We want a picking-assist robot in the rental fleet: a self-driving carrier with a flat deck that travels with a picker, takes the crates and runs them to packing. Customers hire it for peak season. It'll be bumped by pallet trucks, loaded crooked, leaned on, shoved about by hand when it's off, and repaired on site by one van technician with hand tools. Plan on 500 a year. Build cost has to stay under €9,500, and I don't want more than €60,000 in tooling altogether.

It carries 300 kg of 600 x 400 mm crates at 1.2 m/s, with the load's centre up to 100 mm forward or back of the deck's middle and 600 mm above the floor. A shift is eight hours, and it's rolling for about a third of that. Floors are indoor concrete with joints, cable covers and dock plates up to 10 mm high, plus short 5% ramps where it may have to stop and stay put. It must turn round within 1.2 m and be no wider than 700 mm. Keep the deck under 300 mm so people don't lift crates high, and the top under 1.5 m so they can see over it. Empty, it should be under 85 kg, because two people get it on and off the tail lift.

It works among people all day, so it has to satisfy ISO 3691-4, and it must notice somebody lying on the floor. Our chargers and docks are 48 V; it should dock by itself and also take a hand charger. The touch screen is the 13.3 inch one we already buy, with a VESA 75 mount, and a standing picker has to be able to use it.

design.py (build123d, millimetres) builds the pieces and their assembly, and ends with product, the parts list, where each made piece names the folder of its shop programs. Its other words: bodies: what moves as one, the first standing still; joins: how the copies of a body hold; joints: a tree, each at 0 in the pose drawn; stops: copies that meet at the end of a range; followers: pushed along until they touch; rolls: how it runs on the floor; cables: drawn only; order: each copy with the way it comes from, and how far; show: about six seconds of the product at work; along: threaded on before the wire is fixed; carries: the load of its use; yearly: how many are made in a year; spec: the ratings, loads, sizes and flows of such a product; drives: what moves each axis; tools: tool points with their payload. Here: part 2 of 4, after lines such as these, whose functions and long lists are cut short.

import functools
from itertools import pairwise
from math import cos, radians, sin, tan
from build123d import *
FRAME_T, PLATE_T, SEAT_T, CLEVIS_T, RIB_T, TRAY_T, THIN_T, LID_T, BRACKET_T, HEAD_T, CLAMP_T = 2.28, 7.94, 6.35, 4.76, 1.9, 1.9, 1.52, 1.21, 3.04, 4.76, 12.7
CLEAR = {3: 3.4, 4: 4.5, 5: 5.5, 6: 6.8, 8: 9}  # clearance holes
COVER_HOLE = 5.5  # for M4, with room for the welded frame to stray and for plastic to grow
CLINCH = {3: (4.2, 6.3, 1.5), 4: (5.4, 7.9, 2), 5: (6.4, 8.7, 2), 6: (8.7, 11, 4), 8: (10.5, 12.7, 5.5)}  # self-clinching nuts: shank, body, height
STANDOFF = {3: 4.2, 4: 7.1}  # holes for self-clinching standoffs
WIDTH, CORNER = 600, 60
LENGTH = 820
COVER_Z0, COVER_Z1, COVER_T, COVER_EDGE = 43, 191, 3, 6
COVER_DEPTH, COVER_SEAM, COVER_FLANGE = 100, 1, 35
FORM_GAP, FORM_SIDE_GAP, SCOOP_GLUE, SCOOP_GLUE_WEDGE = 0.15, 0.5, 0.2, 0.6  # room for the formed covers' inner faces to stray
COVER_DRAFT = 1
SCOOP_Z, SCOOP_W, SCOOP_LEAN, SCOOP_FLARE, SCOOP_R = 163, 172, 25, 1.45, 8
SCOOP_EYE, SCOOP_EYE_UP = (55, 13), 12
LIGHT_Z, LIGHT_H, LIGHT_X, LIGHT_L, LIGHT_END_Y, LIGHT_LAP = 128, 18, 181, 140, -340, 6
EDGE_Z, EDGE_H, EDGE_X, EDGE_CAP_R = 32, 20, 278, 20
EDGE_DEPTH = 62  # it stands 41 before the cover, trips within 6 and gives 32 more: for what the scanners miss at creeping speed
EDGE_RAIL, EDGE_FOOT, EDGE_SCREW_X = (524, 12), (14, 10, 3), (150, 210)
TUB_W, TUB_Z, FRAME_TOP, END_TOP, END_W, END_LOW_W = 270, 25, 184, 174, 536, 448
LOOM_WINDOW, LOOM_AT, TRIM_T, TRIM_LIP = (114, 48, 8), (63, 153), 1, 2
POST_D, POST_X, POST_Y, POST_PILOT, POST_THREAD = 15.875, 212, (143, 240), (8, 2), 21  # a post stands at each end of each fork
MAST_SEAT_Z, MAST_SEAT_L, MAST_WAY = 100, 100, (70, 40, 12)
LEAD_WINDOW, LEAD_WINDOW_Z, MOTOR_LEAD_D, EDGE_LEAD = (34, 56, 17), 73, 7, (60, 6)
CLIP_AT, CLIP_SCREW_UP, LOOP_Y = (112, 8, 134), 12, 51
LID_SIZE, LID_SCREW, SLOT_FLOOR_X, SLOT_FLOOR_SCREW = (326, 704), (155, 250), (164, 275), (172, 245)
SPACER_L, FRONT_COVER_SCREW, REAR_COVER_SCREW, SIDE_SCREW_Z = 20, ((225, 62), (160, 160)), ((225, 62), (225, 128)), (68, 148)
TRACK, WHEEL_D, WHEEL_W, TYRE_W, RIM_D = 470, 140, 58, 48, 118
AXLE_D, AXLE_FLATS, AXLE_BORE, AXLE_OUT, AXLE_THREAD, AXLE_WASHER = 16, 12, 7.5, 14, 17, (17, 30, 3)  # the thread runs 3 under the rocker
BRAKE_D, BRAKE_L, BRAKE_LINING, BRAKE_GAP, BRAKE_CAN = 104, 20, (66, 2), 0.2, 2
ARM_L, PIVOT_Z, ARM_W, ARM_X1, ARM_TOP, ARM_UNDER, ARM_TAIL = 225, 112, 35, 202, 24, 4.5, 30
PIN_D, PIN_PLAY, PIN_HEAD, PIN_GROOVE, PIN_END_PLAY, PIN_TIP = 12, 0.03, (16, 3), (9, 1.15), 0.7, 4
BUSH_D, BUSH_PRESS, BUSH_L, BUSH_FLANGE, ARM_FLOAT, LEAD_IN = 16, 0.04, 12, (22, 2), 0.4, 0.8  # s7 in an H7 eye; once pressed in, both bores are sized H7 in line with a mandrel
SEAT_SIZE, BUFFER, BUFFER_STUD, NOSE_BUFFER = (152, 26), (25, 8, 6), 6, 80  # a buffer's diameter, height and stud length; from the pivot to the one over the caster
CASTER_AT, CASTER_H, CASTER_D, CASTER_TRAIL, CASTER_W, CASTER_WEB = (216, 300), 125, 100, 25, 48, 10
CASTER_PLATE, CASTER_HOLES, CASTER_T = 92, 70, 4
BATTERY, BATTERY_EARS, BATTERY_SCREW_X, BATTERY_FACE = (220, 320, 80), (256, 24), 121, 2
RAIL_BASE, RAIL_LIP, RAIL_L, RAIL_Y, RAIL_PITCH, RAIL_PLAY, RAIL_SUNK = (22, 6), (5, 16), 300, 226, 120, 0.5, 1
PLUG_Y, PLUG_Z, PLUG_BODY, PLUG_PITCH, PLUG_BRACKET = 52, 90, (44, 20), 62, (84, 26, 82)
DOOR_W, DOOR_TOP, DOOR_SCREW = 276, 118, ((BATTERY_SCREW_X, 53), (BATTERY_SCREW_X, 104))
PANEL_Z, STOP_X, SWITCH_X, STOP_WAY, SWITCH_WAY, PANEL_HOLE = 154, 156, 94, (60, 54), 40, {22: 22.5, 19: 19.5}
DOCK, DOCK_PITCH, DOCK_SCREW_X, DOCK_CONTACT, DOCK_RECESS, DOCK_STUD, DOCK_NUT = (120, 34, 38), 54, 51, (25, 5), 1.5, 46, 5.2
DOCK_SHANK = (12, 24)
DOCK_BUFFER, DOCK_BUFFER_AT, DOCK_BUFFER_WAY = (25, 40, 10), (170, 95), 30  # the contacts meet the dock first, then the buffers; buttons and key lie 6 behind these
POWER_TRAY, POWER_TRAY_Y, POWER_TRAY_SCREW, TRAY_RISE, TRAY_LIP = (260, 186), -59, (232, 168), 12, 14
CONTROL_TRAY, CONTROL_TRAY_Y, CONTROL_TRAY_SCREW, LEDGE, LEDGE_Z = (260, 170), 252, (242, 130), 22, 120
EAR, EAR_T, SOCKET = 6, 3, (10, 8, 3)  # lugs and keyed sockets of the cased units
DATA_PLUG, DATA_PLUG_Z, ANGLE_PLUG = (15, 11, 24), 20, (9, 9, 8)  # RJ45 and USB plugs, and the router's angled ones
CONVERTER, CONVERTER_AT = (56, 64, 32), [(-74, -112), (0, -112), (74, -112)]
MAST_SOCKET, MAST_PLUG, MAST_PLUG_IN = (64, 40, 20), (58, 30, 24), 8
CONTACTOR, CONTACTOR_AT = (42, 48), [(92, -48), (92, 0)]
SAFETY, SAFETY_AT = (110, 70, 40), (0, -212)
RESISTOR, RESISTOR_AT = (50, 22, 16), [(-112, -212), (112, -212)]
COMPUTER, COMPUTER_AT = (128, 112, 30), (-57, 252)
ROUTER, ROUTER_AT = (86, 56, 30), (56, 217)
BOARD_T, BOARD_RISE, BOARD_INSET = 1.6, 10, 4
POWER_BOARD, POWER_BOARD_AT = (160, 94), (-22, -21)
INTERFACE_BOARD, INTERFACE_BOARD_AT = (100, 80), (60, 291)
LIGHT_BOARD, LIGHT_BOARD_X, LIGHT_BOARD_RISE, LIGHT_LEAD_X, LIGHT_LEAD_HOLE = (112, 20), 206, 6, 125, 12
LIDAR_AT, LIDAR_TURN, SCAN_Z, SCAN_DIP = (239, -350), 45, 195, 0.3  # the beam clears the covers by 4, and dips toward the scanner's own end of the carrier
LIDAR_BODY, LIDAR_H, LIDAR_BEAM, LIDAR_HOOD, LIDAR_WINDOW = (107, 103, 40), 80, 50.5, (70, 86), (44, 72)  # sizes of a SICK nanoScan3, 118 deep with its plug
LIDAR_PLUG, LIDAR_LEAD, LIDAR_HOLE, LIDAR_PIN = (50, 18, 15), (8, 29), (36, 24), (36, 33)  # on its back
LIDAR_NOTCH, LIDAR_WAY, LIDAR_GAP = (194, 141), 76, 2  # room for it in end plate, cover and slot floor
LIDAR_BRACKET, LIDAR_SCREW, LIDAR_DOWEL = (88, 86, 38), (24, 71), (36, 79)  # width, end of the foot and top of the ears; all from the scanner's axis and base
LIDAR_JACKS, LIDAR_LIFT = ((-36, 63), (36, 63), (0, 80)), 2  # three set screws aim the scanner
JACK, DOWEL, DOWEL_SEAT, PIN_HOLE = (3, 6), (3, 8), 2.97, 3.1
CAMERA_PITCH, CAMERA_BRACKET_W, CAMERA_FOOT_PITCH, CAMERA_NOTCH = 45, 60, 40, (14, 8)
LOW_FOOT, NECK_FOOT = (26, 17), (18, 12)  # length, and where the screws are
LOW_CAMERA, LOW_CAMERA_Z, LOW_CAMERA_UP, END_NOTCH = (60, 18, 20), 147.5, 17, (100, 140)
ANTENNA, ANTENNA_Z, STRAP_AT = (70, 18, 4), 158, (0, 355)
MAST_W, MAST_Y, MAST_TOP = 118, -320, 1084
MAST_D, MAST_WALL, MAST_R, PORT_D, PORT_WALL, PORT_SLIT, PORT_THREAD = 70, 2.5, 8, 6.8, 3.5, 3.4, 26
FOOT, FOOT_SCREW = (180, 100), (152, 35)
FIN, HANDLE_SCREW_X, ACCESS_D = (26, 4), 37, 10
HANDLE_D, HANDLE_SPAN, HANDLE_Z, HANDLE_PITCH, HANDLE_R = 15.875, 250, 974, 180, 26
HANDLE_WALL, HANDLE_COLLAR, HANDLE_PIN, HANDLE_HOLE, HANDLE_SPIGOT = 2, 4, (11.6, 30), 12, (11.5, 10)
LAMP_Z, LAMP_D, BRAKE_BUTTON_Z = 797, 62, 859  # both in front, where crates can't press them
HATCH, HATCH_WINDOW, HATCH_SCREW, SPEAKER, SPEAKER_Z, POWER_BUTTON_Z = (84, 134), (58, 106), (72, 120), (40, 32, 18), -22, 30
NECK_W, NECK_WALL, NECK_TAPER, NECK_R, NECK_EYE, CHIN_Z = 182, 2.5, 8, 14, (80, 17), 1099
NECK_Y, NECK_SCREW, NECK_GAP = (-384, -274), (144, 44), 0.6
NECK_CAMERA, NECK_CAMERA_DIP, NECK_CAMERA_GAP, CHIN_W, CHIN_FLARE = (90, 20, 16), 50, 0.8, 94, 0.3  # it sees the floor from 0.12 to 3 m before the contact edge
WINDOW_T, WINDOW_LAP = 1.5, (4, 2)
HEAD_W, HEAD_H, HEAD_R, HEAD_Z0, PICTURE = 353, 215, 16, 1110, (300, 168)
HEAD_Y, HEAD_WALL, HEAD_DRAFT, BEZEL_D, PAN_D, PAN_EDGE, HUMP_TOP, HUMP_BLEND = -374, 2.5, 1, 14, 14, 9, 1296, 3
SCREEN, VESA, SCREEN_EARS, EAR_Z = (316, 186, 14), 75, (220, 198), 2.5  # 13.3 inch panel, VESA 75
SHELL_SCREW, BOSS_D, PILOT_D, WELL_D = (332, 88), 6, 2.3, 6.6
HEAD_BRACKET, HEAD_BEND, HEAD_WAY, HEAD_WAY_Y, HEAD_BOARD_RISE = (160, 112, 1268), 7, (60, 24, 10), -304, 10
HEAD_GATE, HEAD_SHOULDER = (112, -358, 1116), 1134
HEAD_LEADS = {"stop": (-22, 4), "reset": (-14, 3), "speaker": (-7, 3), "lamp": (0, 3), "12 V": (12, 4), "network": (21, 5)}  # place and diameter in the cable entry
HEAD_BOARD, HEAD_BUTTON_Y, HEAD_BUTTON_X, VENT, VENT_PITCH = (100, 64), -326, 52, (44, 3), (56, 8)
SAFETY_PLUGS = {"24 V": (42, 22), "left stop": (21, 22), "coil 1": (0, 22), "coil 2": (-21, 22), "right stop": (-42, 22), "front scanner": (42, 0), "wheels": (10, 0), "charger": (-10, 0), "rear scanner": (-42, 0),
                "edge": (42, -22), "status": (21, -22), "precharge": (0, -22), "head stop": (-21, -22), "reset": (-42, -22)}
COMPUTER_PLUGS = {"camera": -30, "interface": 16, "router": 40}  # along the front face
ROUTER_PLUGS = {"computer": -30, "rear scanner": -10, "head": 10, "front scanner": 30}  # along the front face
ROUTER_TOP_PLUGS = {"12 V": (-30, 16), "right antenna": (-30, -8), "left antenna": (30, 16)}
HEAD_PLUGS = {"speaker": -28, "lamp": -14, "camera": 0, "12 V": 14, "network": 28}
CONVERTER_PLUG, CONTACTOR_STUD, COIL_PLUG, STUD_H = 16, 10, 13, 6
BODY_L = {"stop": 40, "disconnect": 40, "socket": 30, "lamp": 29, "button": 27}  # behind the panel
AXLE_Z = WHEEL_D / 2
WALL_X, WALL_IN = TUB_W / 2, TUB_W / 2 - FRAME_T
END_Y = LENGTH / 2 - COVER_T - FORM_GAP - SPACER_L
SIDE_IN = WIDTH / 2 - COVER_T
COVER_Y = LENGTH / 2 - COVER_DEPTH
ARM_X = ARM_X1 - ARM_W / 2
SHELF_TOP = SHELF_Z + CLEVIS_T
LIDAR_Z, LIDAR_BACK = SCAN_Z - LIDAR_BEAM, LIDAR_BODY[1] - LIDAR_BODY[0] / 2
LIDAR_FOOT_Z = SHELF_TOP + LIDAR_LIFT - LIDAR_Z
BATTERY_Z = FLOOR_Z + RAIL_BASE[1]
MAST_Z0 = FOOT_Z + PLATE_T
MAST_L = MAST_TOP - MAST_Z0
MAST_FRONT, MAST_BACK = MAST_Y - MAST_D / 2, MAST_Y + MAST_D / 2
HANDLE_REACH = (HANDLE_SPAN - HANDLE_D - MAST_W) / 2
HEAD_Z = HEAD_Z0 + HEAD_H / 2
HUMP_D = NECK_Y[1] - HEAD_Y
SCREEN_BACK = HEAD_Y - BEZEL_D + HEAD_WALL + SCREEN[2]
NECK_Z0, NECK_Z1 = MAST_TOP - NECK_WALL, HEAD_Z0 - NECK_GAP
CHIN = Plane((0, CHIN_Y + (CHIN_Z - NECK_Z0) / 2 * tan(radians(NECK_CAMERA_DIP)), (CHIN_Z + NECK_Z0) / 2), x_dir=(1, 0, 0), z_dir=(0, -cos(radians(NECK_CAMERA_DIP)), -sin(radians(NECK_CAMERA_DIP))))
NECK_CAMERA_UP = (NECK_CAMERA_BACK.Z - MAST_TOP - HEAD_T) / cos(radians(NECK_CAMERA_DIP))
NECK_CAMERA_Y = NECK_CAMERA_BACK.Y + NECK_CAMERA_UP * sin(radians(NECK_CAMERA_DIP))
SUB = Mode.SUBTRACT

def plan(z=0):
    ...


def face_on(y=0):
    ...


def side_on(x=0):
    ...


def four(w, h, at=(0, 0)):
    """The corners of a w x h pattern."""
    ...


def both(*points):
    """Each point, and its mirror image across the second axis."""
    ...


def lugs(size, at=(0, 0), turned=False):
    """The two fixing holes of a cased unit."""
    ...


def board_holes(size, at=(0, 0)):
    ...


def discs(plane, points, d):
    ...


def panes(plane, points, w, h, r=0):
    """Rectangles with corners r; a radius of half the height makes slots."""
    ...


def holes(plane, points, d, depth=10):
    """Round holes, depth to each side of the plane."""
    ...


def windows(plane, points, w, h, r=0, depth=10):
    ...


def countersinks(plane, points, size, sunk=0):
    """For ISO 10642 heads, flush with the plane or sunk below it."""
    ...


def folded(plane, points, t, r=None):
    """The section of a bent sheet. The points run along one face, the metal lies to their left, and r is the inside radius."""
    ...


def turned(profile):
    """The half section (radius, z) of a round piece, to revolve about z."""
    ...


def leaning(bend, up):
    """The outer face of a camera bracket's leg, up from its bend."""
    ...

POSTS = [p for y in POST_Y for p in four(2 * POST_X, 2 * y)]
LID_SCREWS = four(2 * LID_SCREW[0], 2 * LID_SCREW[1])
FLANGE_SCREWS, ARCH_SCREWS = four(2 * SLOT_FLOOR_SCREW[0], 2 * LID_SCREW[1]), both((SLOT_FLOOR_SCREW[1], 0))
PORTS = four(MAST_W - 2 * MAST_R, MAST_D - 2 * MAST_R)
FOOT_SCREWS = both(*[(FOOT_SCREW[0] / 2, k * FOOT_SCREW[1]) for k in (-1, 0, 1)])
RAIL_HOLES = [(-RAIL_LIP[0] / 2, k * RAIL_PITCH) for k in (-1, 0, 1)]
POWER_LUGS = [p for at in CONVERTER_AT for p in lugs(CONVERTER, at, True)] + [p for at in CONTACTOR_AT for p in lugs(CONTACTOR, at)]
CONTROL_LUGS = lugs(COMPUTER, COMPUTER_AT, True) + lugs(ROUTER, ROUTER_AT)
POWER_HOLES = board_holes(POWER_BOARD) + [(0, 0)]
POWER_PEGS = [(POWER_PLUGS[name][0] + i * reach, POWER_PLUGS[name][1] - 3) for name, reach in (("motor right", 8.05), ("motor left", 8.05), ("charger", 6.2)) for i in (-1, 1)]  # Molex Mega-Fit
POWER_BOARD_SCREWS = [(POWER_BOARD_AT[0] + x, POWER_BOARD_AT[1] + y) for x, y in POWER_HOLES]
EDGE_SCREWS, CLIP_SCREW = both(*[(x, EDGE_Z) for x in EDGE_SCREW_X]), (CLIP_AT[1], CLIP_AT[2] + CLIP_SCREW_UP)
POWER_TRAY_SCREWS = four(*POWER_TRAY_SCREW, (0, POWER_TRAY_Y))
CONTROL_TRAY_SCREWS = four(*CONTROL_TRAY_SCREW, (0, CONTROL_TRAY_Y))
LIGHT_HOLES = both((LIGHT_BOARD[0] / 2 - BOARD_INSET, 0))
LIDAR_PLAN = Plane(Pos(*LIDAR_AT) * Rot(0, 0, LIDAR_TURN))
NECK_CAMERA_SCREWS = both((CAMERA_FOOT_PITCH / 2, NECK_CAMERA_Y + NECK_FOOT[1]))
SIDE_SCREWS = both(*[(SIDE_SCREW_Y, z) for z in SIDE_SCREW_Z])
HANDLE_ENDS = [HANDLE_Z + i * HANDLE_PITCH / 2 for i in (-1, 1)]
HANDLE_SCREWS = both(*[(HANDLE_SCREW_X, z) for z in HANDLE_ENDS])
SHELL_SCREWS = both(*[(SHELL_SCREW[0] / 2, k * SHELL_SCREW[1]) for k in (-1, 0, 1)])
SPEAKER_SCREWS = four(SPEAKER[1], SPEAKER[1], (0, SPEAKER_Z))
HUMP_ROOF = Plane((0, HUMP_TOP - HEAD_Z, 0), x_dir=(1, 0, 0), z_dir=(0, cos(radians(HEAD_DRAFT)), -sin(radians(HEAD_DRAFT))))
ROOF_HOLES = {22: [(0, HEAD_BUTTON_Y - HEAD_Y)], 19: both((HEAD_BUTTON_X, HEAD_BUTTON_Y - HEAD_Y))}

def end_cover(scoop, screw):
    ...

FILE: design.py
def make_rear_cover():
    """With openings for the battery door, dock contacts, buffers, disconnect and charge socket, and wells that let fingers round the stop buttons"""
    skin = face_on(-LENGTH / 2)
    with BuildPart() as cover:
        add(end_cover(False, REAR_COVER_SCREW))
        windows(skin, [(0, 0)], DOOR_W + 2, 2 * DOOR_TOP + 2, 7)
        windows(skin, [(0, PANEL_Z)], DOCK[0] + 2, DOCK[1] + 2, 8)
        windows(skin, both((STOP_X, PANEL_Z)), *STOP_WAY, STOP_WAY[1] / 2)
        holes(skin, both(DOCK_BUFFER_AT), DOCK_BUFFER_WAY)
        holes(skin, both((SWITCH_X, PANEL_Z)), SWITCH_WAY)
    return cover.part


def make_side_cover():
    """With a row of vents"""
    with BuildPart() as cover:
        extrude(folded(face_on(), [(0, COVER_Z0), (0, COVER_Z1), (-COVER_FLANGE, COVER_Z1)], COVER_T, COVER_EDGE - COVER_T), amount=COVER_Y - COVER_SEAM, both=True)
        holes(side_on(), SIDE_SCREWS, COVER_HOLE, 4)
        windows(side_on(), [(12 * k, 128) for k in range(-7, 8)], 4, 36, 2, 4)
    return cover.part


def make_battery_door():
    with BuildPart() as door:
        with BuildSketch(face_on()) as outline:
            with Locations((0, COVER_Z0)):
                Rectangle(DOOR_W, DOOR_TOP - COVER_Z0, align=(Align.CENTER, Align.MIN))
            fillet(outline.vertices().group_by(Axis.Y)[-1], 6)
        extrude(amount=-COVER_T)
        holes(face_on(), both(*DOOR_SCREW), COVER_HOLE)
        windows(face_on(), [(0, COVER_Z0)], 50, 20, 10)
    return door.part


def make_slot_floor():
    """The dark floor of the scanners' slot, one each side of the service lid."""
    x0, x1 = SLOT_FLOOR_X
    with BuildPart() as floor:
        extrude(panes(plan(), [((x0 + x1) / 2, 0)], x1 - x0, LID_SIZE[1], 6), amount=LID_T)
        windows(LIDAR_PLAN, [(0, 0)], LIDAR_BODY[0] + 2 * LIDAR_GAP, 2 * (LIDAR_BACK + LIDAR_GAP), 4)
        windows(plan(), [(x0, -LID_SIZE[1] / 2)], 40, 24)
        holes(plan(), POSTS, POST_D + 9)
        holes(plan(), FLANGE_SCREWS + ARCH_SCREWS, COVER_HOLE)
    return floor.part


def make_service_lid():
    """Over the electrics; it slides out to the rear, under the deck's frame"""
    with BuildPart() as lid:
        extrude(panes(plan(), [(0, 0)], *LID_SIZE, 6), amount=LID_T)
        windows(plan(), [(0, MAST_Y - 20)], MAST_W + 4, MAST_D + 44, MAST_R + 2)
        holes(plan(), LID_SCREWS, COVER_HOLE)
    return lid.part


def make_light_diffuser():
    """An opal strip that lines the cover's corner, behind the light slot."""
    slope, y0, y1 = tan(radians(COVER_DRAFT)), COVER_T + FORM_GAP - LENGTH / 2, LIGHT_END_Y + LIGHT_LAP
    side = lambda y: SIDE_IN - FORM_SIDE_GAP + (y + COVER_Y) * slope
    with BuildPart() as strip:
        extrude(folded(plan(), [(LIGHT_X - LIGHT_LAP, y0), (side(y0), y0), (side(y1), y1)], COVER_T, CORNER - 2 * COVER_T), amount=LIGHT_H / 2 + LIGHT_LAP, both=True)
    return strip.part


def camera_window(eye):
    with BuildPart() as window:
        extrude(panes(plan(), [(0, 0)], eye[0] + 2 * WINDOW_LAP[0], eye[1] + 2 * WINDOW_LAP[1], 4), amount=-WINDOW_T)
    return window.part


def make_scoop_window():
    return camera_window((SCOOP_EYE[0], SCOOP_EYE[1] + 2))


def make_neck_window():
    return camera_window(NECK_EYE)


# ---------------------------------------------------------------- trays, brackets, battery bay and boards
def make_power_tray():
    w, l = POWER_TRAY
    with BuildPart() as tray:
        extrude(folded(face_on(POWER_TRAY_Y), [(-w / 2, TRAY_LIP), (-w / 2, 0), (w / 2, 0), (w / 2, TRAY_LIP)], TRAY_T), amount=l / 2, both=True)
        holes(plan(), POWER_TRAY_SCREWS, CLEAR[4])
        holes(plan(), POWER_LUGS, CLINCH[4][0])
        holes(plan(), POWER_BOARD_SCREWS, STANDOFF[3])
    return tray.part


def make_control_tray():
    w, l = CONTROL_TRAY
    y0, y1 = CONTROL_TRAY_Y - l / 2, CONTROL_TRAY_Y + l / 2
    with BuildPart() as tray:
        extrude(folded(side_on(), [(y0, TRAY_LIP), (y0, 0), (y1, 0), (y1, TRAY_LIP)], TRAY_T), amount=w / 2, both=True)
        holes(plan(), CONTROL_TRAY_SCREWS, CLEAR[4])
        holes(plan(), CONTROL_LUGS, CLINCH[4][0])
        holes(plan(), board_holes(INTERFACE_BOARD, INTERFACE_BOARD_AT), STANDOFF[3])
    return tray.part


def make_battery_rail():
    (w, base), (lip, high) = RAIL_BASE, RAIL_LIP
    with BuildPart() as rail:
        with BuildSketch(face_on()):
            Polygon((-w / 2, 0), (w / 2, 0), (w / 2, high), (w / 2 - lip, high), (w / 2 - lip, base), (-w / 2, base), align=None)
        extrude(amount=RAIL_L / 2, both=True)
        countersinks(plan(base), RAIL_HOLES, 4, RAIL_SUNK)
    return rail.part


def make_lidar_bracket():
    """About the scanner's base. Two ears take its back, with its plug between them; the foot is dowelled to the post bracket, and screwed down on three set screws."""
    w, end, top = LIDAR_BRACKET
    foot, ears = plan(LIDAR_FOOT_Z), face_on(LIDAR_BACK)
    with BuildPart() as bracket:
        extrude(folded(side_on(), [(LIDAR_BACK, top), (LIDAR_BACK, LIDAR_FOOT_Z), (end, LIDAR_FOOT_Z)], BRACKET_T), amount=w / 2, both=True)
        windows(foot, [(0, LIDAR_BACK)], LIDAR_PLUG[0] + 2, 20, 3, top)
        holes(ears, both(LIDAR_HOLE), CLEAR[5], 4)
        holes(ears, both(LIDAR_PIN), PIN_HOLE, 4)
        holes(foot, LIDAR_JACKS, JACK[0], 4)
        holes(foot, both(LIDAR_SCREW), CLEAR[4], 4)
        holes(foot, both(LIDAR_DOWEL), DOWEL_SEAT, 4)
    return bracket.part


def camera_bracket(bend, up, foot, screws):
    """The foot lies on z = 0; the camera's two screws sit up from the bend, with its plug between them."""
    w, leg, a = CAMERA_BRACKET_W, up + 7, radians(bend)
    with BuildPart() as bracket:
        extrude(folded(side_on(), [(-leg * cos(a), leg * sin(a)), (0, 0), (foot, 0)], THIN_T), amount=w / 2, both=True)
        holes(plan(), both((CAMERA_FOOT_PITCH / 2, screws)), CLEAR[3], 2)
        holes(leaning(bend, up), both((CAMERA_PITCH / 2, 0)), CLEAR[3], 2)
        windows(leaning(bend, leg), [(0, 0)], CAMERA_NOTCH[0], 2 * (7 + 5), 3, 2)
    return bracket.part


def make_low_camera_bracket():
    return camera_bracket(SCOOP_LEAN, LOW_CAMERA_UP, *LOW_FOOT)


def make_neck_camera_bracket():
    return camera_bracket(90 - NECK_CAMERA_DIP, NECK_CAMERA_UP, *NECK_FOOT)


def make_dock_block():
    """Insulates the two charging contacts from the rear plate."""
    w, h, t = DOCK
    with BuildPart() as block:
        extrude(panes(plan(), [(0, 0)], w, h, 7), amount=t)
        holes(plan(t), both((DOCK_PITCH / 2, 0)), DOCK_CONTACT[0] + 0.4, DOCK_RECESS)
        holes(plan(t - DOCK_RECESS), both((DOCK_PITCH / 2, 0)), DOCK_SHANK[0] + 0.2, DOCK_SHANK[1] + 1)
        holes(plan(), both((DOCK_PITCH / 2, 0)), 6.2, t)
        with Locations(plan(t)), Locations(*both((DOCK_SCREW_X, 0))):
            CounterBoreHole(CLEAR[4] / 2, 4, 5)
    return block.part


def make_dock_contact():
    r, t, shank = DOCK_CONTACT[0] / 2, DOCK_CONTACT[1], DOCK_SHANK[1]
    with BuildPart() as contact:
        revolve(turned([(0, -DOCK_STUD), (2.3, -DOCK_STUD), (3, 0.7 - DOCK_STUD), (3, -shank), (DOCK_SHANK[0] / 2, -shank), (DOCK_SHANK[0] / 2, 0), (r, 0), (r, t - 1.5), (r - 1.5, t), (0, t)]), Axis.Z)
    return contact.part


def bare_board(size, fixings):
    with BuildPart() as board:
        extrude(panes(plan(), [(0, 0)], *size, 2), amount=BOARD_T)
        holes(plan(), fixings, 3.2)
    return board.part


def make_power_board():
    with BuildPart() as board:
        add(bare_board(POWER_BOARD, POWER_HOLES))
        holes(plan(), POWER_PEGS, 3)
    return board.part


def make_interface_board():
    return bare_board(INTERFACE_BOARD, board_holes(INTERFACE_BOARD))


def make_light_board():
    return bare_board(LIGHT_BOARD, LIGHT_HOLES)


# ---------------------------------------------------------------- mast and handles
@functools.cache
def mast_section():
    """The extrusion: a screw port in each corner, and a fin on each side wall for the handles."""
    with BuildSketch() as section:
        RectangleRounded(MAST_W, MAST_D, MAST_R)
        RectangleRounded(MAST_W - 2 * MAST_WALL, MAST_D - 2 * MAST_WALL, MAST_R - MAST_WALL, mode=SUB)
        with Locations(*PORTS):
            Circle(PORT_D / 2 + PORT_WALL)
        with Locations(*both((MAST_W / 2 - MAST_WALL - FIN[0] / 2 + 0.5, HANDLE_PIN[0] / 2 + FIN[1] / 2))):
            Rectangle(FIN[0] + 1, FIN[1])
        for x, y in PORTS:
            with Locations(Location((x, y, 0), 45 if x * y > 0 else -45)):
                Circle(PORT_D / 2, mode=SUB)
                Rectangle(10, PORT_SLIT, align=(Align.MAX if x > 0 else Align.MIN, Align.CENTER), mode=SUB)
    return section.sketch


def make_mast():
    up = lambda points: [(u, z - MAST_Z0) for u, z in points]
    back = face_on(MAST_D / 2)
    with BuildPart() as mast:
        extrude(mast_section(), amount=MAST_L)
        for z in (0, MAST_L):
            holes(plan(z), PORTS, 8, PORT_THREAD)
        holes(face_on(-MAST_D / 2), up([(0, LAMP_Z), (0, BRAKE_BUTTON_Z)]), PANEL_HOLE[22], 4)
        windows(back, up([(0, LAMP_Z)]), *HATCH_WINDOW, 8, 4)
        holes(back, up(four(*HATCH_SCREW, (0, LAMP_Z))), CLINCH[4][0], 4)
        holes(back, up(HANDLE_SCREWS), ACCESS_D, 4)
        holes(face_on(HANDLE_PIN[0] / 2), up(HANDLE_SCREWS), CLEAR[5], FIN[1] + 1)
        for x in (-MAST_W / 2, MAST_W / 2):
            holes(side_on(x), up([(0, z) for z in HANDLE_ENDS]), HANDLE_HOLE, MAST_WALL + 1)
    return mast.part


def make_mast_foot():
    with BuildPart() as foot:
        extrude(panes(plan(), [(0, 0)], *FOOT, 10), amount=PLATE_T)
        windows(plan(), [(0, 0)], *MAST_WAY)
        holes(plan(), FOOT_SCREWS, CLEAR[8])
        countersinks(Plane.YX, [(y, x) for x, y in PORTS], 8)
    return foot.part


def make_handle():
    """The mast's side is x = 0."""
    z = HANDLE_PITCH / 2
    with BuildPart() as handle:
        with BuildLine():
            FilletPolyline((HANDLE_COLLAR, 0, -z), (HANDLE_REACH, 0, -z), (HANDLE_REACH, 0, z), (HANDLE_COLLAR, 0, z), radius=HANDLE_R)
        with BuildSketch(side_on(HANDLE_COLLAR)):
            with Locations((0, -z)):
                Circle(HANDLE_D / 2)
                Circle(HANDLE_D / 2 - HANDLE_WALL, mode=SUB)
        sweep()
    return handle.part


def make_handle_end():
    """Welded into the tube; its pin enters the mast and is screwed against the fin"""
    pin, spigot, low, high = HANDLE_PIN[0] / 2, HANDLE_SPIGOT[0] / 2, -HANDLE_PIN[1], HANDLE_COLLAR + HANDLE_SPIGOT[1]
    with BuildPart() as end:
        revolve(turned([(0, low), (pin - 1, low), (pin, low + 1), (pin, 0), (HANDLE_D / 2, 0), (HANDLE_D / 2, HANDLE_COLLAR), (spigot, HANDLE_COLLAR), (spigot, high - 1), (spigot - 1, high), (0, high)]), Axis.Z)
        holes(face_on(), [(0, HANDLE_SCREW_X - MAST_W / 2)], 5)
    return end.part


def make_mast_hatch():
    """Carries the loudspeaker and the power button"""
    with BuildPart() as hatch:
        extrude(panes(plan(), [(0, 0)], *HATCH, 8), amount=THIN_T)
        holes(plan(), four(*HATCH_SCREW), CLEAR[4])
        holes(plan(), SPEAKER_SCREWS, CLEAR[3])
        holes(plan(), [(0, POWER_BUTTON_Z)], PANEL_HOLE[19])
        for row in range(-2, 3):
            windows(plan(), [(0, SPEAKER_Z + 6 * row)], 32 - 3 * row * row, 3, 1.5)
    return hatch.part


# ---------------------------------------------------------------- neck and head
def make_head_bracket():
    """Stands on the mast and carries the screen, the neck and the display computer"""
    wide, narrow, top = HEAD_BRACKET
    upright, (gate_w, gate_y, gate_z) = face_on(SCREEN_BACK), HEAD_GATE
    with BuildPart() as bracket:
        extrude(folded(side_on(), [(SCREEN_BACK, top), (SCREEN_BACK, MAST_TOP), (MAST_BACK + 2, MAST_TOP)], HEAD_T, HEAD_BEND), amount=wide / 2, both=True)
        windows(upright, both((narrow / 2 + 50, HEAD_SHOULDER + 100)), 100, 200, 10, HEAD_T)
        windows(upright, [(0, MAST_TOP)], gate_w, 2 * (gate_z - MAST_TOP), 3, gate_y - SCREEN_BACK)
        windows(upright, [(0, HEAD_Z)], 50, 90, 12, HEAD_T)
        holes(upright, four(VESA, VESA, (0, HEAD_Z)), CLEAR[4], HEAD_T)
        holes(upright, board_holes(HEAD_BOARD, (0, HEAD_Z)), STANDOFF[3], HEAD_T)
        windows(plan(MAST_TOP), [(0, HEAD_WAY_Y)], *HEAD_WAY, HEAD_T)
        holes(plan(MAST_TOP), [(x, MAST_Y + y) for x, y in PORTS], CLEAR[8], HEAD_T)
        holes(plan(MAST_TOP), four(*NECK_SCREW, (0, MAST_Y)) + NECK_CAMERA_SCREWS, 3, HEAD_T)
    return bracket.part


def neck_body(wall=0):
    """The neck's outside, with a chin that looks down at the floor; or with wall the room in it."""
    side = wall / cos(radians(NECK_TAPER))
    with BuildPart() as body:
        extrude(panes(plan(NECK_Z1), [(0, sum(NECK_Y) / 2)], NECK_W - 2 * side, NECK_Y[1] - NECK_Y[0] - 2 * side, NECK_R - side), amount=NECK_Z1 - NECK_Z0 - wall, dir=(0, 0, -1), taper=NECK_TAPER)
        fillet(body.edges().group_by(Axis.Z)[0], 5 - wall)
        with BuildSketch(Plane(CHIN.origin, x_dir=(1, 0, 0), z_dir=CHIN.y_dir)) as section:
            reach = CHIN_W / 2 + 20 * CHIN_FLARE
            Polygon((-reach, -20), (reach, -20), (CHIN_W / 2, 0), (-CHIN_W / 2, 0), align=None)
            fillet(section.vertices().group_by(Axis.Y)[-1], 2)
            if wall:
                offset(amount=wall)
        extrude(amount=30, both=True, mode=SUB)
    return body.part


def make_neck():
    with BuildPart() as neck:
        add(neck_body())
        add(neck_body(NECK_WALL), mode=SUB)
        windows(plan(CHIN.origin.Z), [(0, CHIN.origin.Y)], NECK_EYE[0], NECK_EYE[1] * sin(radians(NECK_CAMERA_DIP)), NECK_EYE[1] / 3, 12)
        windows(plan(NECK_Z0), [(0, MAST_Y)], MAST_W + 2 * NECK_GAP, MAST_D + 2 * NECK_GAP, MAST_R + NECK_GAP, NECK_WALL + 0.1)
        holes(plan(NECK_Z0), four(*NECK_SCREW, (0, MAST_Y)), CLEAR[3], 3)
    return neck.part


def head_dish(depth, edge, wall=0):
    """A drafted, round-edged body on the head's outline. The head's pieces meet at z = 0, and the screen looks to +z."""
    with BuildPart() as dish:
        extrude(panes(plan(), [(0, 0)], HEAD_W - 2 * wall, HEAD_H - 2 * wall, HEAD_R - wall), amount=abs(depth) - wall, dir=(0, 0, depth), taper=HEAD_DRAFT)
        fillet(dish.edges().group_by(Axis.Z)[-1 if depth > 0 else 0], edge - wall)
    return dish.part


def make_bezel():
    lip = BEZEL_D - HEAD_WALL
    with BuildPart() as bezel:
        add(head_dish(BEZEL_D, 4))
        add(head_dish(BEZEL_D, 4, HEAD_WALL), mode=SUB)
        windows(plan(BEZEL_D), [(0, 0)], *PICTURE, 2, 3)
        for points, z in ((SHELL_SCREWS, 0), (four(*SCREEN_EARS), EAR_Z)):
            with Locations(*[(x, y, z) for x, y in points]):
                Cone(BOSS_D / 2, BOSS_D / 2 + 0.15, lip - z + 0.5, align=(Align.CENTER, Align.CENTER, Align.MIN))
                Cone(PILOT_D / 2, PILOT_D / 2 - 0.11, lip - z, align=(Align.CENTER, Align.CENTER, Align.MIN), mode=SUB)
        fillet(bezel.edges().filter_by(GeomType.CIRCLE).filter_by(lambda e: abs(e.arc_center.Z - lip) < 0.01 and 0 < e.radius - BOSS_D / 2 < 0.2), 0.8)
    return bezel.part


def shell_body(wall=0):
    """The rear shell's pan with its hump, which stands on the neck; with wall, the room inside."""
    top = HUMP_TOP - HEAD_Z
    with BuildPart() as hump:
        extrude(panes(plan(), [(0, top - 150)], NECK_W + 4 - 2 * wall, 300 - 2 * wall, 18 - wall), amount=HUMP_D - wall, dir=(0, 0, -1), taper=HEAD_DRAFT)
        fillet(hump.edges().group_by(Axis.Z)[0], NECK_R - wall)
        split(bisect_by=Plane((0, wall - HEAD_H / 2, 0), z_dir=(0, cos(radians(HEAD_DRAFT)), sin(radians(HEAD_DRAFT)))))
    with BuildPart() as blend:
        extrude(panes(plan(wall - PAN_D), [(0, 0)], NECK_W + 30, 2 * top + 18), amount=1)
        add(hump.part)
        fillet(blend.edges(Select.NEW).filter_by(Plane.XY).filter_by_position(Axis.Z, wall - PAN_D - 0.01, wall - PAN_D + 0.01).filter_by_position(Axis.Y, -top, HEAD_H), HUMP_BLEND + wall)
        split(bisect_by=face_on(PAN_EDGE + 1 - HEAD_H / 2), keep=Keep.BOTTOM)
    with BuildPart() as body:
        add(head_dish(-PAN_D, PAN_EDGE, wall))
        add(hump.part)
        add(blend.part)
    return body.part


def shell_wells():
    """The screw wells, which the cavity half forms."""
    with BuildPart() as wells:
        with Locations(*[(x, y, -2) for x, y in SHELL_SCREWS]):
            Cone(WELL_D / 2 + 0.25, WELL_D / 2, PAN_D, align=(Align.CENTER, Align.CENTER, Align.MAX))
    return wells.part


def shell_moulding():
    """Open below for the head bracket, with vents behind"""
    with BuildPart() as room:
        add(shell_body(HEAD_WALL))
        with Locations(*SHELL_SCREWS):
            Cone(WELL_D / 2 + 1.75, WELL_D / 2 + 1.5, PAN_D, align=(Align.CENTER, Align.CENTER, Align.MAX), mode=SUB)
    with BuildPart() as shell:
        add(shell_body())
        add(room.part, mode=SUB)
        add(shell_wells(), mode=SUB)
        holes(plan(), SHELL_SCREWS, 3.2, 3)
        with BuildSketch(face_on(-HEAD_H / 2)):
            Trapezoid(HEAD_BRACKET[0] + 8, HUMP_D - 14, 90 - HEAD_DRAFT, rotation=180, align=(Align.CENTER, Align.MIN))
        extrude(amount=6, both=True, mode=SUB)
        windows(plan(-HUMP_D), both(*[(VENT_PITCH[0] / 2, -20 + k * VENT_PITCH[1]) for k in range(-3, 4)]), *VENT, VENT[1] / 2, 3)
    return shell.part


def make_head_shell():
    with BuildPart() as shell:
        add(shell_moulding())
        for size, points in ROOF_HOLES.items():
            holes(HUMP_ROOF, points, PANEL_HOLE[size], 4)
    return shell.part


# ---------------------------------------------------------------- standard parts
KEY = {3: 2.5, 4: 3, 5: 4, 6: 5, 8: 6}
FLATS = {3: 5.5, 6: 10, 8: 13, 10: 16, 16: 24, 19: 23, 22: 27}


def hexagon(plane, flats):
    with BuildSketch(plane) as sketch:
        RegularPolygon(flats / 2, 6, major_radius=False)
    return sketch.sketch


@functools.cache
def screw(kind, d, length):
    """ISO 4762 cap, ISO 7380 button or ISO 10642 countersunk screw, or a pan-head tapping screw."""
    r, tip = d / 2, 0.12 * d
    cap = {3: 5.5, 4: 7, 5: 8.5, 8: 13}.get(d, 1.6 * d) / 2
    button = {3: 5.7, 4: 7.6, 8: 14}.get(d, 1.9 * d) / 2
    head = {"ISO4762": [(r, 0), (cap, 0), (cap, 0.9 * d), (cap - 0.1 * d, d), (0, d)],
            "ISO7380": [(r, 0), (button, 0), (button, 0.1 * d), (0.8 * button, 0.35 * d), (0.45 * button, 0.55 * d), (0, 0.55 * d)],
            "ISO10642": [(r, -0.62 * d), (1.12 * d, 0), (0, 0)],
            "TAPPING": [(r, 0), (button, 0), (button, 0.48 * d), (0.65 * button, 0.83 * d), (0, 0.83 * d)]}[kind]
    with BuildPart() as part:
        revolve(turned([(0, -length), (r - tip, -length), (r, tip - length), *head]), Axis.Z)
        extrude(hexagon(plan(head[-1][1]), KEY[d] if kind == "ISO4762" else 0.62 * d), amount=-0.35 * d, mode=SUB)
    return part.part


@functools.cache
def set_screw(d, length):
    """ISO 4026; the top face is z = 0."""
    with BuildPart() as part:
        revolve(turned([(0, -length), (0.38 * d, -length), (d / 2, 0.12 * d - length), (d / 2, 0), (0, 0)]), Axis.Z)
        extrude(hexagon(plan(), d / 2), amount=-0.7 * d, mode=SUB)
    return part.part


@functools.cache
def nut(d, high, collar=0):
    with BuildPart() as part:
        extrude(hexagon(plan(), FLATS[d]), amount=high)
        if collar:
            extrude(discs(plan(high), [(0, 0)], 0.9 * FLATS[d]), amount=collar)
        holes(plan(), [(0, 0)], d, 2 * high)
    return part.part


@functools.cache
def ring(bore, *steps):
    """A washer, bush or bearing: steps of (outside diameter, from z, to z) round a bore."""
    with BuildPart() as part:
        for d, z0, z1 in steps:
            extrude(discs(plan(z0), [(0, 0)], d), amount=z1 - z0)
        if bore:
            holes(plan(), [(0, 0)], bore, 200)
    return part.part


def clinch_nut(d, knurl=0):
    shank, body, high = CLINCH[d]
    return ring(d, (shank + knurl, -0.9, 0), (body, 0, high))


def grommet(hole):
    """For the frame's sheet; the small lip is pushed through."""
    half = FRAME_T / 2
    return ring(hole - 6, (hole + 2, -half - 2, -half), (hole, -half, half), (hole + 4, half, half + 2))


def trim(window, t):
    """Rubber that lines a window in a sheet of thickness t, with a lip on the face z = 0."""
    w, h, r = window
    with BuildPart() as edging:
        extrude(panes(plan(), [(0, 0)], w, h, r), amount=-t)
        extrude(panes(plan(), [(0, 0)], w + 2 * TRIM_LIP, h + 2 * TRIM_LIP, r + TRIM_LIP), amount=TRIM_T)
        windows(plan(), [(0, 0)], w - 2 * TRIM_T, h - 2 * TRIM_T, r - TRIM_T)
    return edging.part


def make_head_trim():
    """A split cable entry, which grips each of the mast's leads; its small lip is pushed through the head bracket."""
    w, h, r = HEAD_WAY
    with BuildPart() as entry:
        extrude(panes(plan(), [(0, 0)], w, h, r), amount=-HEAD_T)
        extrude(panes(plan(), [(0, 0)], w + 2 * TRIM_LIP, h + 2 * TRIM_LIP, r + TRIM_LIP), amount=2 * TRIM_T)
        extrude(panes(plan(-HEAD_T), [(0, 0)], w + TRIM_LIP, h + TRIM_LIP, r + TRIM_LIP / 2), amount=-2 * TRIM_T)
        for x, d in HEAD_LEADS.values():
            holes(plan(), [(x, 0)], d)
    return entry.part


def make_lead_clip():
    """Screwed to the wall, z = 0; it grips the motor's lead above its free loop."""
    reach = WALL_IN - CLIP_AT[0]
    with BuildPart() as clip:
        extrude(panes(plan(), [(CLIP_SCREW_UP / 2, 0)], CLIP_SCREW_UP + 14, 14, 2), amount=EAR_T)
        extrude(panes(plan(), [(0, 0)], 4, 8), amount=reach)
        extrude(discs(face_on(), [(0, reach)], MOTOR_LEAD_D + 4), amount=4, both=True)
        holes(face_on(), [(0, reach)], MOTOR_LEAD_D)
        holes(plan(), [(CLIP_SCREW_UP, 0)], CLEAR[4])
    return clip.part

def make_pivot_bush():
    """The flange is chamfered, and leads the rocker into its fork."""
    with BuildPart() as bush:
        add(ring(PIN_D, (BUSH_D + BUSH_PRESS, BUSH_FLANGE[1] - BUSH_L, 0), (BUSH_FLANGE[0], 0, BUSH_FLANGE[1])))
        chamfer(bush.edges().group_by(Axis.Z)[-1], LEAD_IN)
    return bush.part


def buffer(size):
    """Rubber below z = 0, its stud above."""
    return ring(0, (size[0], -size[1], 0), (BUFFER_STUD, 0, size[2]))


def make_pin_clip():
    with BuildPart() as clip:
        add(ring(PIN_GROOVE[0], (18.5, 0, 1.1)))
        windows(plan(), [(10, 0)], 20, 7.6)
    return clip.part


def make_hex_spacer():
    with BuildPart() as spacer:
        extrude(hexagon(plan(), 7), amount=SPACER_L)
        extrude(discs(plan(), [(0, 0)], 4), amount=-6)
        holes(plan(SPACER_L), [(0, 0)], 4, 9)
    return spacer.part


# ---------------------------------------------------------------- hub motor and caster
# Each is bought whole. Windings, encoder, seals and the casters' balls are left out, and a bearing is one ring that turns with its wheel
AXLE_SEAT = ARM_X1 - TRACK / 2
AXLE_END = AXLE_SEAT - ARM_W - AXLE_OUT
HUB_BEARING, HUB_BEARING_Z = (20, 42, 12), (-26, 14)
BRAKE_Z = WHEEL_W / 2 + BRAKE_LINING[1] + BRAKE_GAP


def make_hub_stator():
    """The hollow axle, whose flats run out through its thread, and the wound stator; the lead leaves toward -z."""
    r, journal = AXLE_D / 2, HUB_BEARING[0] / 2
    with BuildPart() as stator:
        revolve(turned([(0, AXLE_END), (r - 1, AXLE_END), (r, AXLE_END + 1), (r, AXLE_SEAT), (journal, AXLE_SEAT), (journal, -14), (13, -14), (13, -3), (30, -3), (30, -13), (50, -13), (50, 13), (30, 13),
                        (30, 3), (13, 3), (13, 14), (journal, 14), (journal, BRAKE_Z + BRAKE_L), (0, BRAKE_Z + BRAKE_L)]), Axis.Z)
        windows(plan(AXLE_END), [(0, i * (AXLE_FLATS / 2 + 3)) for i in (-1, 1)], 2 * AXLE_D, 6, depth=AXLE_SEAT - AXLE_END)
        holes(plan(AXLE_END), [(0, 0)], AXLE_BORE, BRAKE_Z - AXLE_END)
        with PolarLocations(45, 18):
            Box(12, 4, 30, mode=SUB)
    return stator.part


def make_hub_rotor():
    """The rim with its magnet ring, both side covers, and the can over the brake."""
    rim, side, seat = RIM_D / 2, WHEEL_W / 2, HUB_BEARING[1] / 2
    can, cap = BRAKE_D / 2 + 1.5, BRAKE_Z + BRAKE_L + 1.5
    with BuildPart() as rotor:
        revolve(turned([(10.2, -side), (26, -side), (34, -25), (rim, -25), (rim, 25), (can + BRAKE_CAN, 25), (can + BRAKE_CAN, cap), (can, cap + BRAKE_CAN), (0, cap + BRAKE_CAN), (0, cap), (can - 1, cap), (can, cap - 1),
                        (can, side), (17, side), (17, 26), (seat, 26), (seat, 14), (25, 14), (25, 21), (54, 21),
                        (54, 13), (51, 13), (51, -13), (54, -13), (54, -21), (25, -21), (25, -14), (seat, -14), (seat, -26), (17, -26), (17, -27), (10.2, -27)]), Axis.Z)
        with Locations((0, 0, -25)), PolarLocations(53, 6):
            Cylinder(3, 3, mode=SUB)
    return rotor.part


def make_hub_brake():
    """Magnet body and armature, keyed on the axle. Drawn lifted: without current its springs press the armature on the lining, which turns with the rim."""
    with BuildPart() as brake:
        add(ring(HUB_BEARING[0], (BRAKE_D, BRAKE_Z, BRAKE_Z + BRAKE_L)))
        add(ring(BRAKE_D - 4, (BRAKE_D + 1, BRAKE_Z + 4, BRAKE_Z + 4.5)), mode=SUB)
        add(ring(HUB_BEARING[0] + 10, (BRAKE_LINING[0] - 4, BRAKE_Z, BRAKE_Z + BRAKE_L - 4)), mode=SUB)
    return brake.part


def make_hub_tyre():
    with BuildPart() as tyre:
        add(ring(RIM_D, (WHEEL_D, -TYRE_W / 2, TYRE_W / 2)))
        fillet(tyre.edges().filter_by(GeomType.CIRCLE).group_by(SortBy.RADIUS)[-1], 6)
    return tyre.part


def make_caster_plate():
    """The top plate with the upper race; its face is z = 0."""
    with BuildPart() as plate:
        extrude(panes(plan(), [(0, 0)], CASTER_PLATE, CASTER_PLATE, 10), amount=-CASTER_T)
        add(ring(0, (58, -10, -CASTER_T), (16, -17, -10), (26, -20, -17)))
        holes(plan(), four(CASTER_HOLES, CASTER_HOLES), CLEAR[8])
    return plate.part


def make_caster_fork():
    """The lower race, and the web between the twin wheels, which trail toward +y."""
    axle = CASTER_D / 2 - CASTER_H
    with BuildPart() as fork:
        add(ring(0, (58, -23, -10.1)))
        with BuildSketch(side_on()):
            Polygon((-24, -22), (CASTER_TRAIL - 12, axle - 5), (CASTER_TRAIL + 13, axle), (26, -22), align=None)
            with Locations((CASTER_TRAIL, axle)):
                Circle(13)
        extrude(amount=CASTER_WEB / 2, both=True)
        add(ring(0, (16.1, -17, -10), (26.1, -20.1, -16.9)), mode=SUB)
        holes(side_on(), [(CASTER_TRAIL, axle)], 12.1)
    return fork.part


def make_caster_wheel():
    """The twin wheels on their spindle."""
    r, inner, outer = CASTER_D / 2, CASTER_WEB / 2 + 1, CASTER_W / 2
    half = [(6, CASTER_WEB / 2 + 0.1), (10, CASTER_WEB / 2 + 0.1), (10, inner), (r - 2, inner), (r, inner + 2), (r, outer - 3), (r - 3, outer), (r - 12, outer), (r - 14, outer - 3), (12, outer - 3), (11, outer), (0, outer)]
    with BuildPart() as wheel:
        revolve(turned([(x, -z) for x, z in half[::-1]] + half), Axis.Z)
    return wheel.part


# ---------------------------------------------------------------- bought electrics and sensors
def cased(size, sockets=(), fins=0, studs=(), round_case=False):
    """A unit that stands on z = 0, with a lug at each end along x, and keyed sockets or stud terminals on top."""
    w, l, h = size
    with BuildPart() as unit:
        extrude(panes(plan(), [(0, 0)], w + 4 * EAR - 2, 14, 4), amount=EAR_T)
        extrude(discs(plan(), [(0, 0)], w) if round_case else panes(plan(), [(0, 0)], w, l, 3), amount=h)
        holes(plan(), lugs(size), CLEAR[4])
        if fins:
            windows(plan(h), [(0, (k - (fins - 1) / 2) * (l - 6) / fins) for k in range(fins)], w - 8, (l - 6) / fins / 2, depth=5)
        if sockets:
            extrude(panes(plan(h - 5), sockets, *SOCKET[:2], 1), amount=5 + SOCKET[2])
        if studs:
            extrude(discs(plan(h), studs, 8), amount=STUD_H)
    return unit.part


def make_converter():
    return cased(CONVERTER, both((CONVERTER_PLUG, 0)), fins=7)


def make_contactor():
    return cased((CONTACTOR[0], *CONTACTOR), [(0, COIL_PLUG)], studs=both((CONTACTOR_STUD, 0)), round_case=True)


def make_safety_controller():
    return cased(SAFETY, list(SAFETY_PLUGS.values()))


def make_brake_resistor():
    return cased(RESISTOR, [(0, 0)], fins=3)


def make_computer():
    """Drawn with its leads' plugs, which point through the bulkhead's window."""
    with BuildPart() as computer:
        add(cased(COMPUTER, fins=13))
        extrude(panes(side_on(-COMPUTER[0] / 2), [(-x, DATA_PLUG_Z) for x in COMPUTER_PLUGS.values()], *DATA_PLUG[:2], 2), amount=-DATA_PLUG[2])
    return computer.part


def make_router():
    """Drawn with its leads' plugs: straight ones in front, angled ones on top."""
    with BuildPart() as router:
        add(cased(ROUTER))
        extrude(panes(face_on(-ROUTER[1] / 2), [(x, DATA_PLUG_Z) for x in ROUTER_PLUGS.values()], *DATA_PLUG[:2], 2), amount=DATA_PLUG[2])
        extrude(panes(plan(ROUTER[2]), list(ROUTER_TOP_PLUGS.values()), *ANGLE_PLUG[:2], 2), amount=ANGLE_PLUG[2])
    return router.part


def make_mast_socket():
    """On the floor under the mast, where a hand reaches it through the front plate; the chassis's leads leave behind."""
    with BuildPart() as socket:
        add(cased(MAST_SOCKET))
        windows(plan(MAST_SOCKET[2]), [(0, 0)], MAST_PLUG[0] + 0.1, MAST_PLUG[1] + 0.1, 3, MAST_PLUG_IN)
    return socket.part


def make_mast_plug():
    """Ends the mast's loom; keyed and latched."""
    with BuildPart() as plug:
        extrude(panes(plan(), [(0, 0)], *MAST_PLUG[:2], 3), amount=MAST_PLUG[2])
        chamfer(plug.edges().group_by(Axis.Z)[0], 1)
    return plug.part


def make_battery():
    """The rear face is y = 0, with two lugs and a pull handle; the socket is in the nose."""
    w, l, h = BATTERY
    with BuildPart() as pack:
        extrude(panes(face_on(), [(0, h / 2)], w, h, 3), amount=l)
        chamfer(pack.edges().group_by(Axis.Y)[0], 2.5)
        extrude(panes(face_on(), [(0, h / 2)], *BATTERY_EARS, 5), amount=-BATTERY_FACE)
        extrude(folded(plan(h / 2), [(55, BATTERY_FACE), (55, 18), (-55, 18), (-55, BATTERY_FACE)], 4), amount=7, both=True)
        holes(face_on(), both((BATTERY_SCREW_X, h / 2)), CLEAR[5], 3)
        windows(face_on(-l), [(0, PLUG_Z - BATTERY_Z)], PLUG_BODY[0] + 0.1, PLUG_BODY[1] + 0.1, 3, 12)
    return pack.part


def make_battery_plug():
    with BuildPart() as plug:
        extrude(panes(plan(), [(0, 0)], PLUG_PITCH + 12, PLUG_BODY[1] + 4, 4), amount=4)
        extrude(panes(plan(-14), [(0, 0)], *PLUG_BODY, 3), amount=40)
        chamfer(plug.edges().group_by(Axis.Z)[-1], 2)
        holes(plan(), both((PLUG_PITCH / 2, 0)), CLEAR[4])
    return plug.part


def make_scanner():
    """It looks to -y and 137 degrees to each side. Only its hood stands in the slot; plug, pins and two M5 threads are on its back."""
    (w, _, high), (neck, cap), (sill, lintel), back = LIDAR_BODY, LIDAR_HOOD, LIDAR_WINDOW, face_on(LIDAR_BACK)
    with BuildPart() as scanner:
        with BuildSketch() as outline:
            Circle(w / 2)
            split(bisect_by=Plane.XZ)
            Rectangle(w, LIDAR_BACK, align=(Align.CENTER, Align.MIN))
            fillet(outline.vertices().group_by(Axis.Y)[-1], 6)
        extrude(amount=high)
        revolve(turned([(0, high), (neck / 2, high), (neck / 2, sill), (cap / 2 - 1, lintel), (cap / 2, lintel), (cap / 2, LIDAR_H - 2), (cap / 2 - 2, LIDAR_H), (0, LIDAR_H)]), Axis.Z)
        extrude(panes(back, [(0, LIDAR_LEAD[1])], *LIDAR_PLUG[:2], 3), amount=-LIDAR_PLUG[2])
        extrude(discs(back, both(LIDAR_PIN), 2.9), amount=-BRACKET_T)
        holes(back, both(LIDAR_HOLE), 5, 9)
    return scanner.part


def depth_camera(size):
    """It looks to +z; two M3 holes and the socket are in its back."""
    w, h, deep = size
    with BuildPart() as camera:
        extrude(panes(plan(), [(0, 0)], w, h, 6), amount=deep)
        extrude(panes(plan(), [(0, 0)], 11, 6, 2), amount=-3)
        holes(plan(), both((CAMERA_PITCH / 2, 0)), 3, 6)
        holes(plan(deep), [(k * w / 3.4, 0) for k in (-1, 0, 1)], 7, 1)
    return camera.part


def make_low_camera():
    return depth_camera(LOW_CAMERA)


def make_neck_camera():
    return depth_camera(NECK_CAMERA)


def panel_part(thread, deep, outside):
    """A button or socket: the panel's face is z = 0, and outside is the half section in front of it."""
    r = thread / 2
    with BuildPart() as part:
        revolve(turned([(0, -deep), (r - 1.5, -deep), (r - 1.5, -12), (r, -12), (r, 0), *outside]), Axis.Z)
    return part.part


def make_stop_button():
    return panel_part(22, BODY_L["stop"], [(15, 0), (15, 10), (10, 12), (10, 20), (20, 22), (20, 28), (16, 31.5), (8, 33.5), (0, 34)])


def make_disconnect():
    """A key switch: its body lies behind the panel, and its nut in front."""
    deep = BODY_L["disconnect"]
    with BuildPart() as switch:
        revolve(turned([(0, -deep), (20, -deep), (22, 2 - deep), (22, -FRAME_T), (11, -FRAME_T), (11, 12), (7, 12), (7, 20), (0, 20)]), Axis.Z)
        extrude(panes(plan(20), [(0, 0)], 6, 21, 2), amount=13)
    return switch.part


def make_charge_socket():
    return panel_part(22, BODY_L["socket"], [(17, 0), (17, 21), (16, 22), (11, 22), (11, 20), (0, 20)])


def make_push_button():
    return panel_part(19, BODY_L["button"], [(11, 0), (11, 1), (9.5, 2), (8, 2), (8, 3), (0, 3.3)])


def make_brake_button():
    """Sunk in a guard ring, so that only a finger presses it"""
    return panel_part(22, BODY_L["lamp"], [(15, 0), (15, 11), (14, 12), (12, 12), (12, 5), (0, 5)])


def make_up_camera():
    return panel_part(19, BODY_L["button"], [(12, 0), (12, 5), (10, 7), (6, 7), (4, 9), (0, 10)])


def make_lamp_button():
    r = LAMP_D / 2
    return panel_part(22, BODY_L["lamp"], [(r, 0), (r, 5), (r - 1.5, 8), (r - 2.5, 8), (r - 2.5, 3), (0, 3)])


def make_lamp_lens():
    r = LAMP_D / 2 - 2.5
    with BuildPart() as lens:
        with BuildSketch(Plane.XZ):
            with BuildLine():
                Polyline((0, 17), (0, 3), (r, 3), (r, 10))
                TangentArc((0, 17), (r, 10), tangent=(1, 0))
            make_face()
        revolve(axis=Axis.Z)
    return lens.part


def make_speaker():
    side, pitch, deep = SPEAKER
    with BuildPart() as speaker:
        extrude(panes(plan(), [(0, 0)], side, side, 4), amount=-3)
        revolve(turned([(0, -2), (18, -2), (18, -3), (12, -10), (12, -deep), (0, -deep)]), Axis.Z)
        holes(plan(), [(0, 0)], 34, 2)
        holes(plan(), four(pitch, pitch), CLEAR[3], 3)
    return speaker.part


def make_screen():
    """In the head's frame: the touch glass fills the bezel's window; VESA 75 in the back."""
    w, h, deep = SCREEN
    lip = BEZEL_D - HEAD_WALL
    with BuildPart() as screen:
        extrude(panes(plan(lip), [(0, 0)], w, h, 3), amount=-deep)
        extrude(panes(plan(lip), [(0, 0)], PICTURE[0] - 1, PICTURE[1] - 1, 2), amount=HEAD_WALL - 0.3)
        extrude(panes(plan(EAR_Z), four(SCREEN_EARS[0], SCREEN_EARS[1] - 5), 12, 14, 3), amount=-1.5)
        extrude(panes(plan(lip - deep), [(70, 0)], 8, 24, 1), amount=-3)
        holes(plan(EAR_Z), four(*SCREEN_EARS), 3.2, 2)
        holes(plan(lip - deep), four(VESA, VESA), 4, 7)
    return screen.part


def make_display_computer():
    w, h = HEAD_BOARD
    with BuildPart() as computer:
        add(bare_board(HEAD_BOARD, board_holes(HEAD_BOARD)))
        extrude(panes(plan(BOARD_T), [(0, 4)], 46, 36, 1), amount=11)
        windows(plan(BOARD_T + 11), [(5 * k, 4) for k in range(-4, 5)], 2.5, 40, depth=7)
        extrude(panes(plan(BOARD_T), [(x, 5 - h / 2) for x in HEAD_PLUGS.values()], 11, 10), amount=7)
        extrude(panes(plan(BOARD_T), [(3 - w / 2, 0), (-38, 14)], 6, 10), amount=7)
    return computer.part


def edge_foot(length):
    """The T that holds the rubber in its rail."""
    wide, neck, deep = EDGE_FOOT
    with BuildPart() as foot:
        extrude(panes(side_on(), [(deep / 2 - EDGE_RAIL[1], 0)], deep, neck), amount=length / 2, both=True)
        extrude(panes(side_on(), [(deep - EDGE_RAIL[1], 0)], deep, wide), amount=length / 2, both=True)
    return foot.part


def make_edge_rail():
    """Its back is y = 0."""
    length, deep = EDGE_RAIL
    with BuildPart() as rail:
        extrude(panes(face_on(), [(0, 0)], length, EDGE_H), amount=deep)
        add(edge_foot(length), mode=SUB)
        holes(face_on(), [(x, 0) for x, _ in EDGE_SCREWS], 4, 7)
        holes(face_on(), [(EDGE_LEAD[0], 0)], EDGE_LEAD[1], deep)
    return rail.part


def make_contact_edge():
    """A straight switching profile; its moulded end caps close the rail."""
    length, deep = EDGE_RAIL
    with BuildPart() as edge:
        with BuildSketch() as outline:
            Rectangle(2 * EDGE_X, EDGE_DEPTH, align=(Align.CENTER, Align.MAX))
            fillet(outline.vertices().group_by(Axis.Y)[0], EDGE_CAP_R)
        extrude(amount=EDGE_H / 2, both=True)
        fillet(edge.edges().filter_by(Plane.XY).filter_by(lambda e: e.center().Y < -1), 7)
        windows(face_on(), [(0, 0)], length, 2 * EDGE_H, depth=deep)
        add(edge_foot(length))
    return edge.part


def make_antenna():
    with BuildPart() as antenna:
        extrude(panes(plan(), [(0, 0)], *ANTENNA[:2], 4), amount=ANTENNA[2])
    return antenna.part


def make_static_strap():
    with BuildPart() as strap:
        extrude(folded(side_on(), [(48, 2 - TUB_Z), (32, 2 - TUB_Z), (10, 0), (-8, 0)], 2, 4), amount=10, both=True)
        holes(plan(), [(0, 0)], CLEAR[4], 3)
    return strap.part


# ---------------------------------------------------------------- places
UP, DOWN, FORE, AFT, LEFT, RIGHT = (0, 0, 1), (0, 0, -1), (0, -1, 0), (0, 1, 0), (1, 0, 0), (-1, 0, 0)
SIDES = [Rot(0, 0, 0), Rot(0, 0, 180)]  # the left or front one, and its twin half a turn on
X_SIDES = (1, -1)


def on(plane, points, z=0, flip=False):
    """Places at points of a plane, z along its normal; flip turns them over."""
    return [plane.location * Pos(u, v, z) * Rot(180 * flip, 0, 0) for u, v in points]


def twins(places):
    return [turn * p for turn in SIDES for p in places]


def outward(i, x, y, z):
    """A place on side i whose z points away from the middle, and whose y is up."""
    return Plane((i * x, y, z), x_dir=(0, i, 0), z_dir=(i, 0, 0)).location


FRONT_FACE = face_on(-END_Y)
REAR_FACE = Plane((0, END_Y, 0), x_dir=(-1, 0, 0), z_dir=AFT)
HEAD = Plane((0, HEAD_Y, HEAD_Z), x_dir=LEFT, z_dir=FORE)
HEAD_BACK = Plane((0, SCREEN_BACK, HEAD_Z), x_dir=RIGHT, z_dir=AFT)
ROOF = Plane(HEAD.location * HUMP_ROOF.location)
HATCH_FACE = Plane((0, MAST_BACK, LAMP_Z), x_dir=RIGHT, z_dir=AFT)
LOW_BRACKET = Pos(0, -END_Y - THIN_T, LOW_CAMERA_Z) * Rot(-90, 0, 0)
NECK_BRACKET = Pos(0, NECK_CAMERA_Y, MAST_TOP + HEAD_T)
LOW_EYE = Plane(LOW_BRACKET * leaning(SCOOP_LEAN, LOW_CAMERA_UP).location)
NECK_EYE_PLANE = Plane(NECK_BRACKET * leaning(90 - NECK_CAMERA_DIP, NECK_CAMERA_UP).location)
SCANNER = Pos(*LIDAR_AT, SHELF_TOP) * Rot(SCAN_DIP, 0, 0) * Rot(0, 0, LIDAR_TURN) * Pos(0, 0, LIDAR_Z - SHELF_TOP)
SCANNER_FOOT, SCANNER_BACK = (Plane(SCANNER * p.location) for p in (plan(LIDAR_FOOT_Z + BRACKET_T), face_on(LIDAR_BACK + BRACKET_T)))
BOARD_UP = BOARD_RISE - TRAY_T
ROOF_STOP, (ROOF_RESET, ROOF_CAMERA) = ROOF_HOLES[22][0], ROOF_HOLES[19]
REAR_STOPS, REAR_SWITCH, REAR_SOCKET = both((STOP_X, PANEL_Z)), (-SWITCH_X, PANEL_Z), (SWITCH_X, PANEL_Z)
DOCK_STUDS = both((DOCK_PITCH / 2, PANEL_Z))
SPACERS = on(FRONT_FACE, both(*FRONT_COVER_SCREW)) + on(REAR_FACE, both(*REAR_COVER_SCREW, *DOOR_SCREW))
WHEELS = [outward(i, TRACK / 2, 0, AXLE_Z) for i in X_SIDES]
QUARTERS = [(i, j) for j in (-1, 1) for i in (-1, 1)]  # front right, front left, rear right, rear left
TURNED_OVER = [Rot(0, 180, 0), Rot(0, 0, 0), Rot(0, 0, 180), Rot(180, 0, 0)]  # a flat piece of the front left quarter, in each of them
PIVOTS = [Pos(i * ARM_X, j * ARM_L, PIVOT_Z) * SIDES[j > 0] for i, j in QUARTERS]
TAILS, NOSES = [(i * ARM_X, 0) for i in X_SIDES], four(2 * ARM_X, 2 * (ARM_L + NOSE_BUFFER))
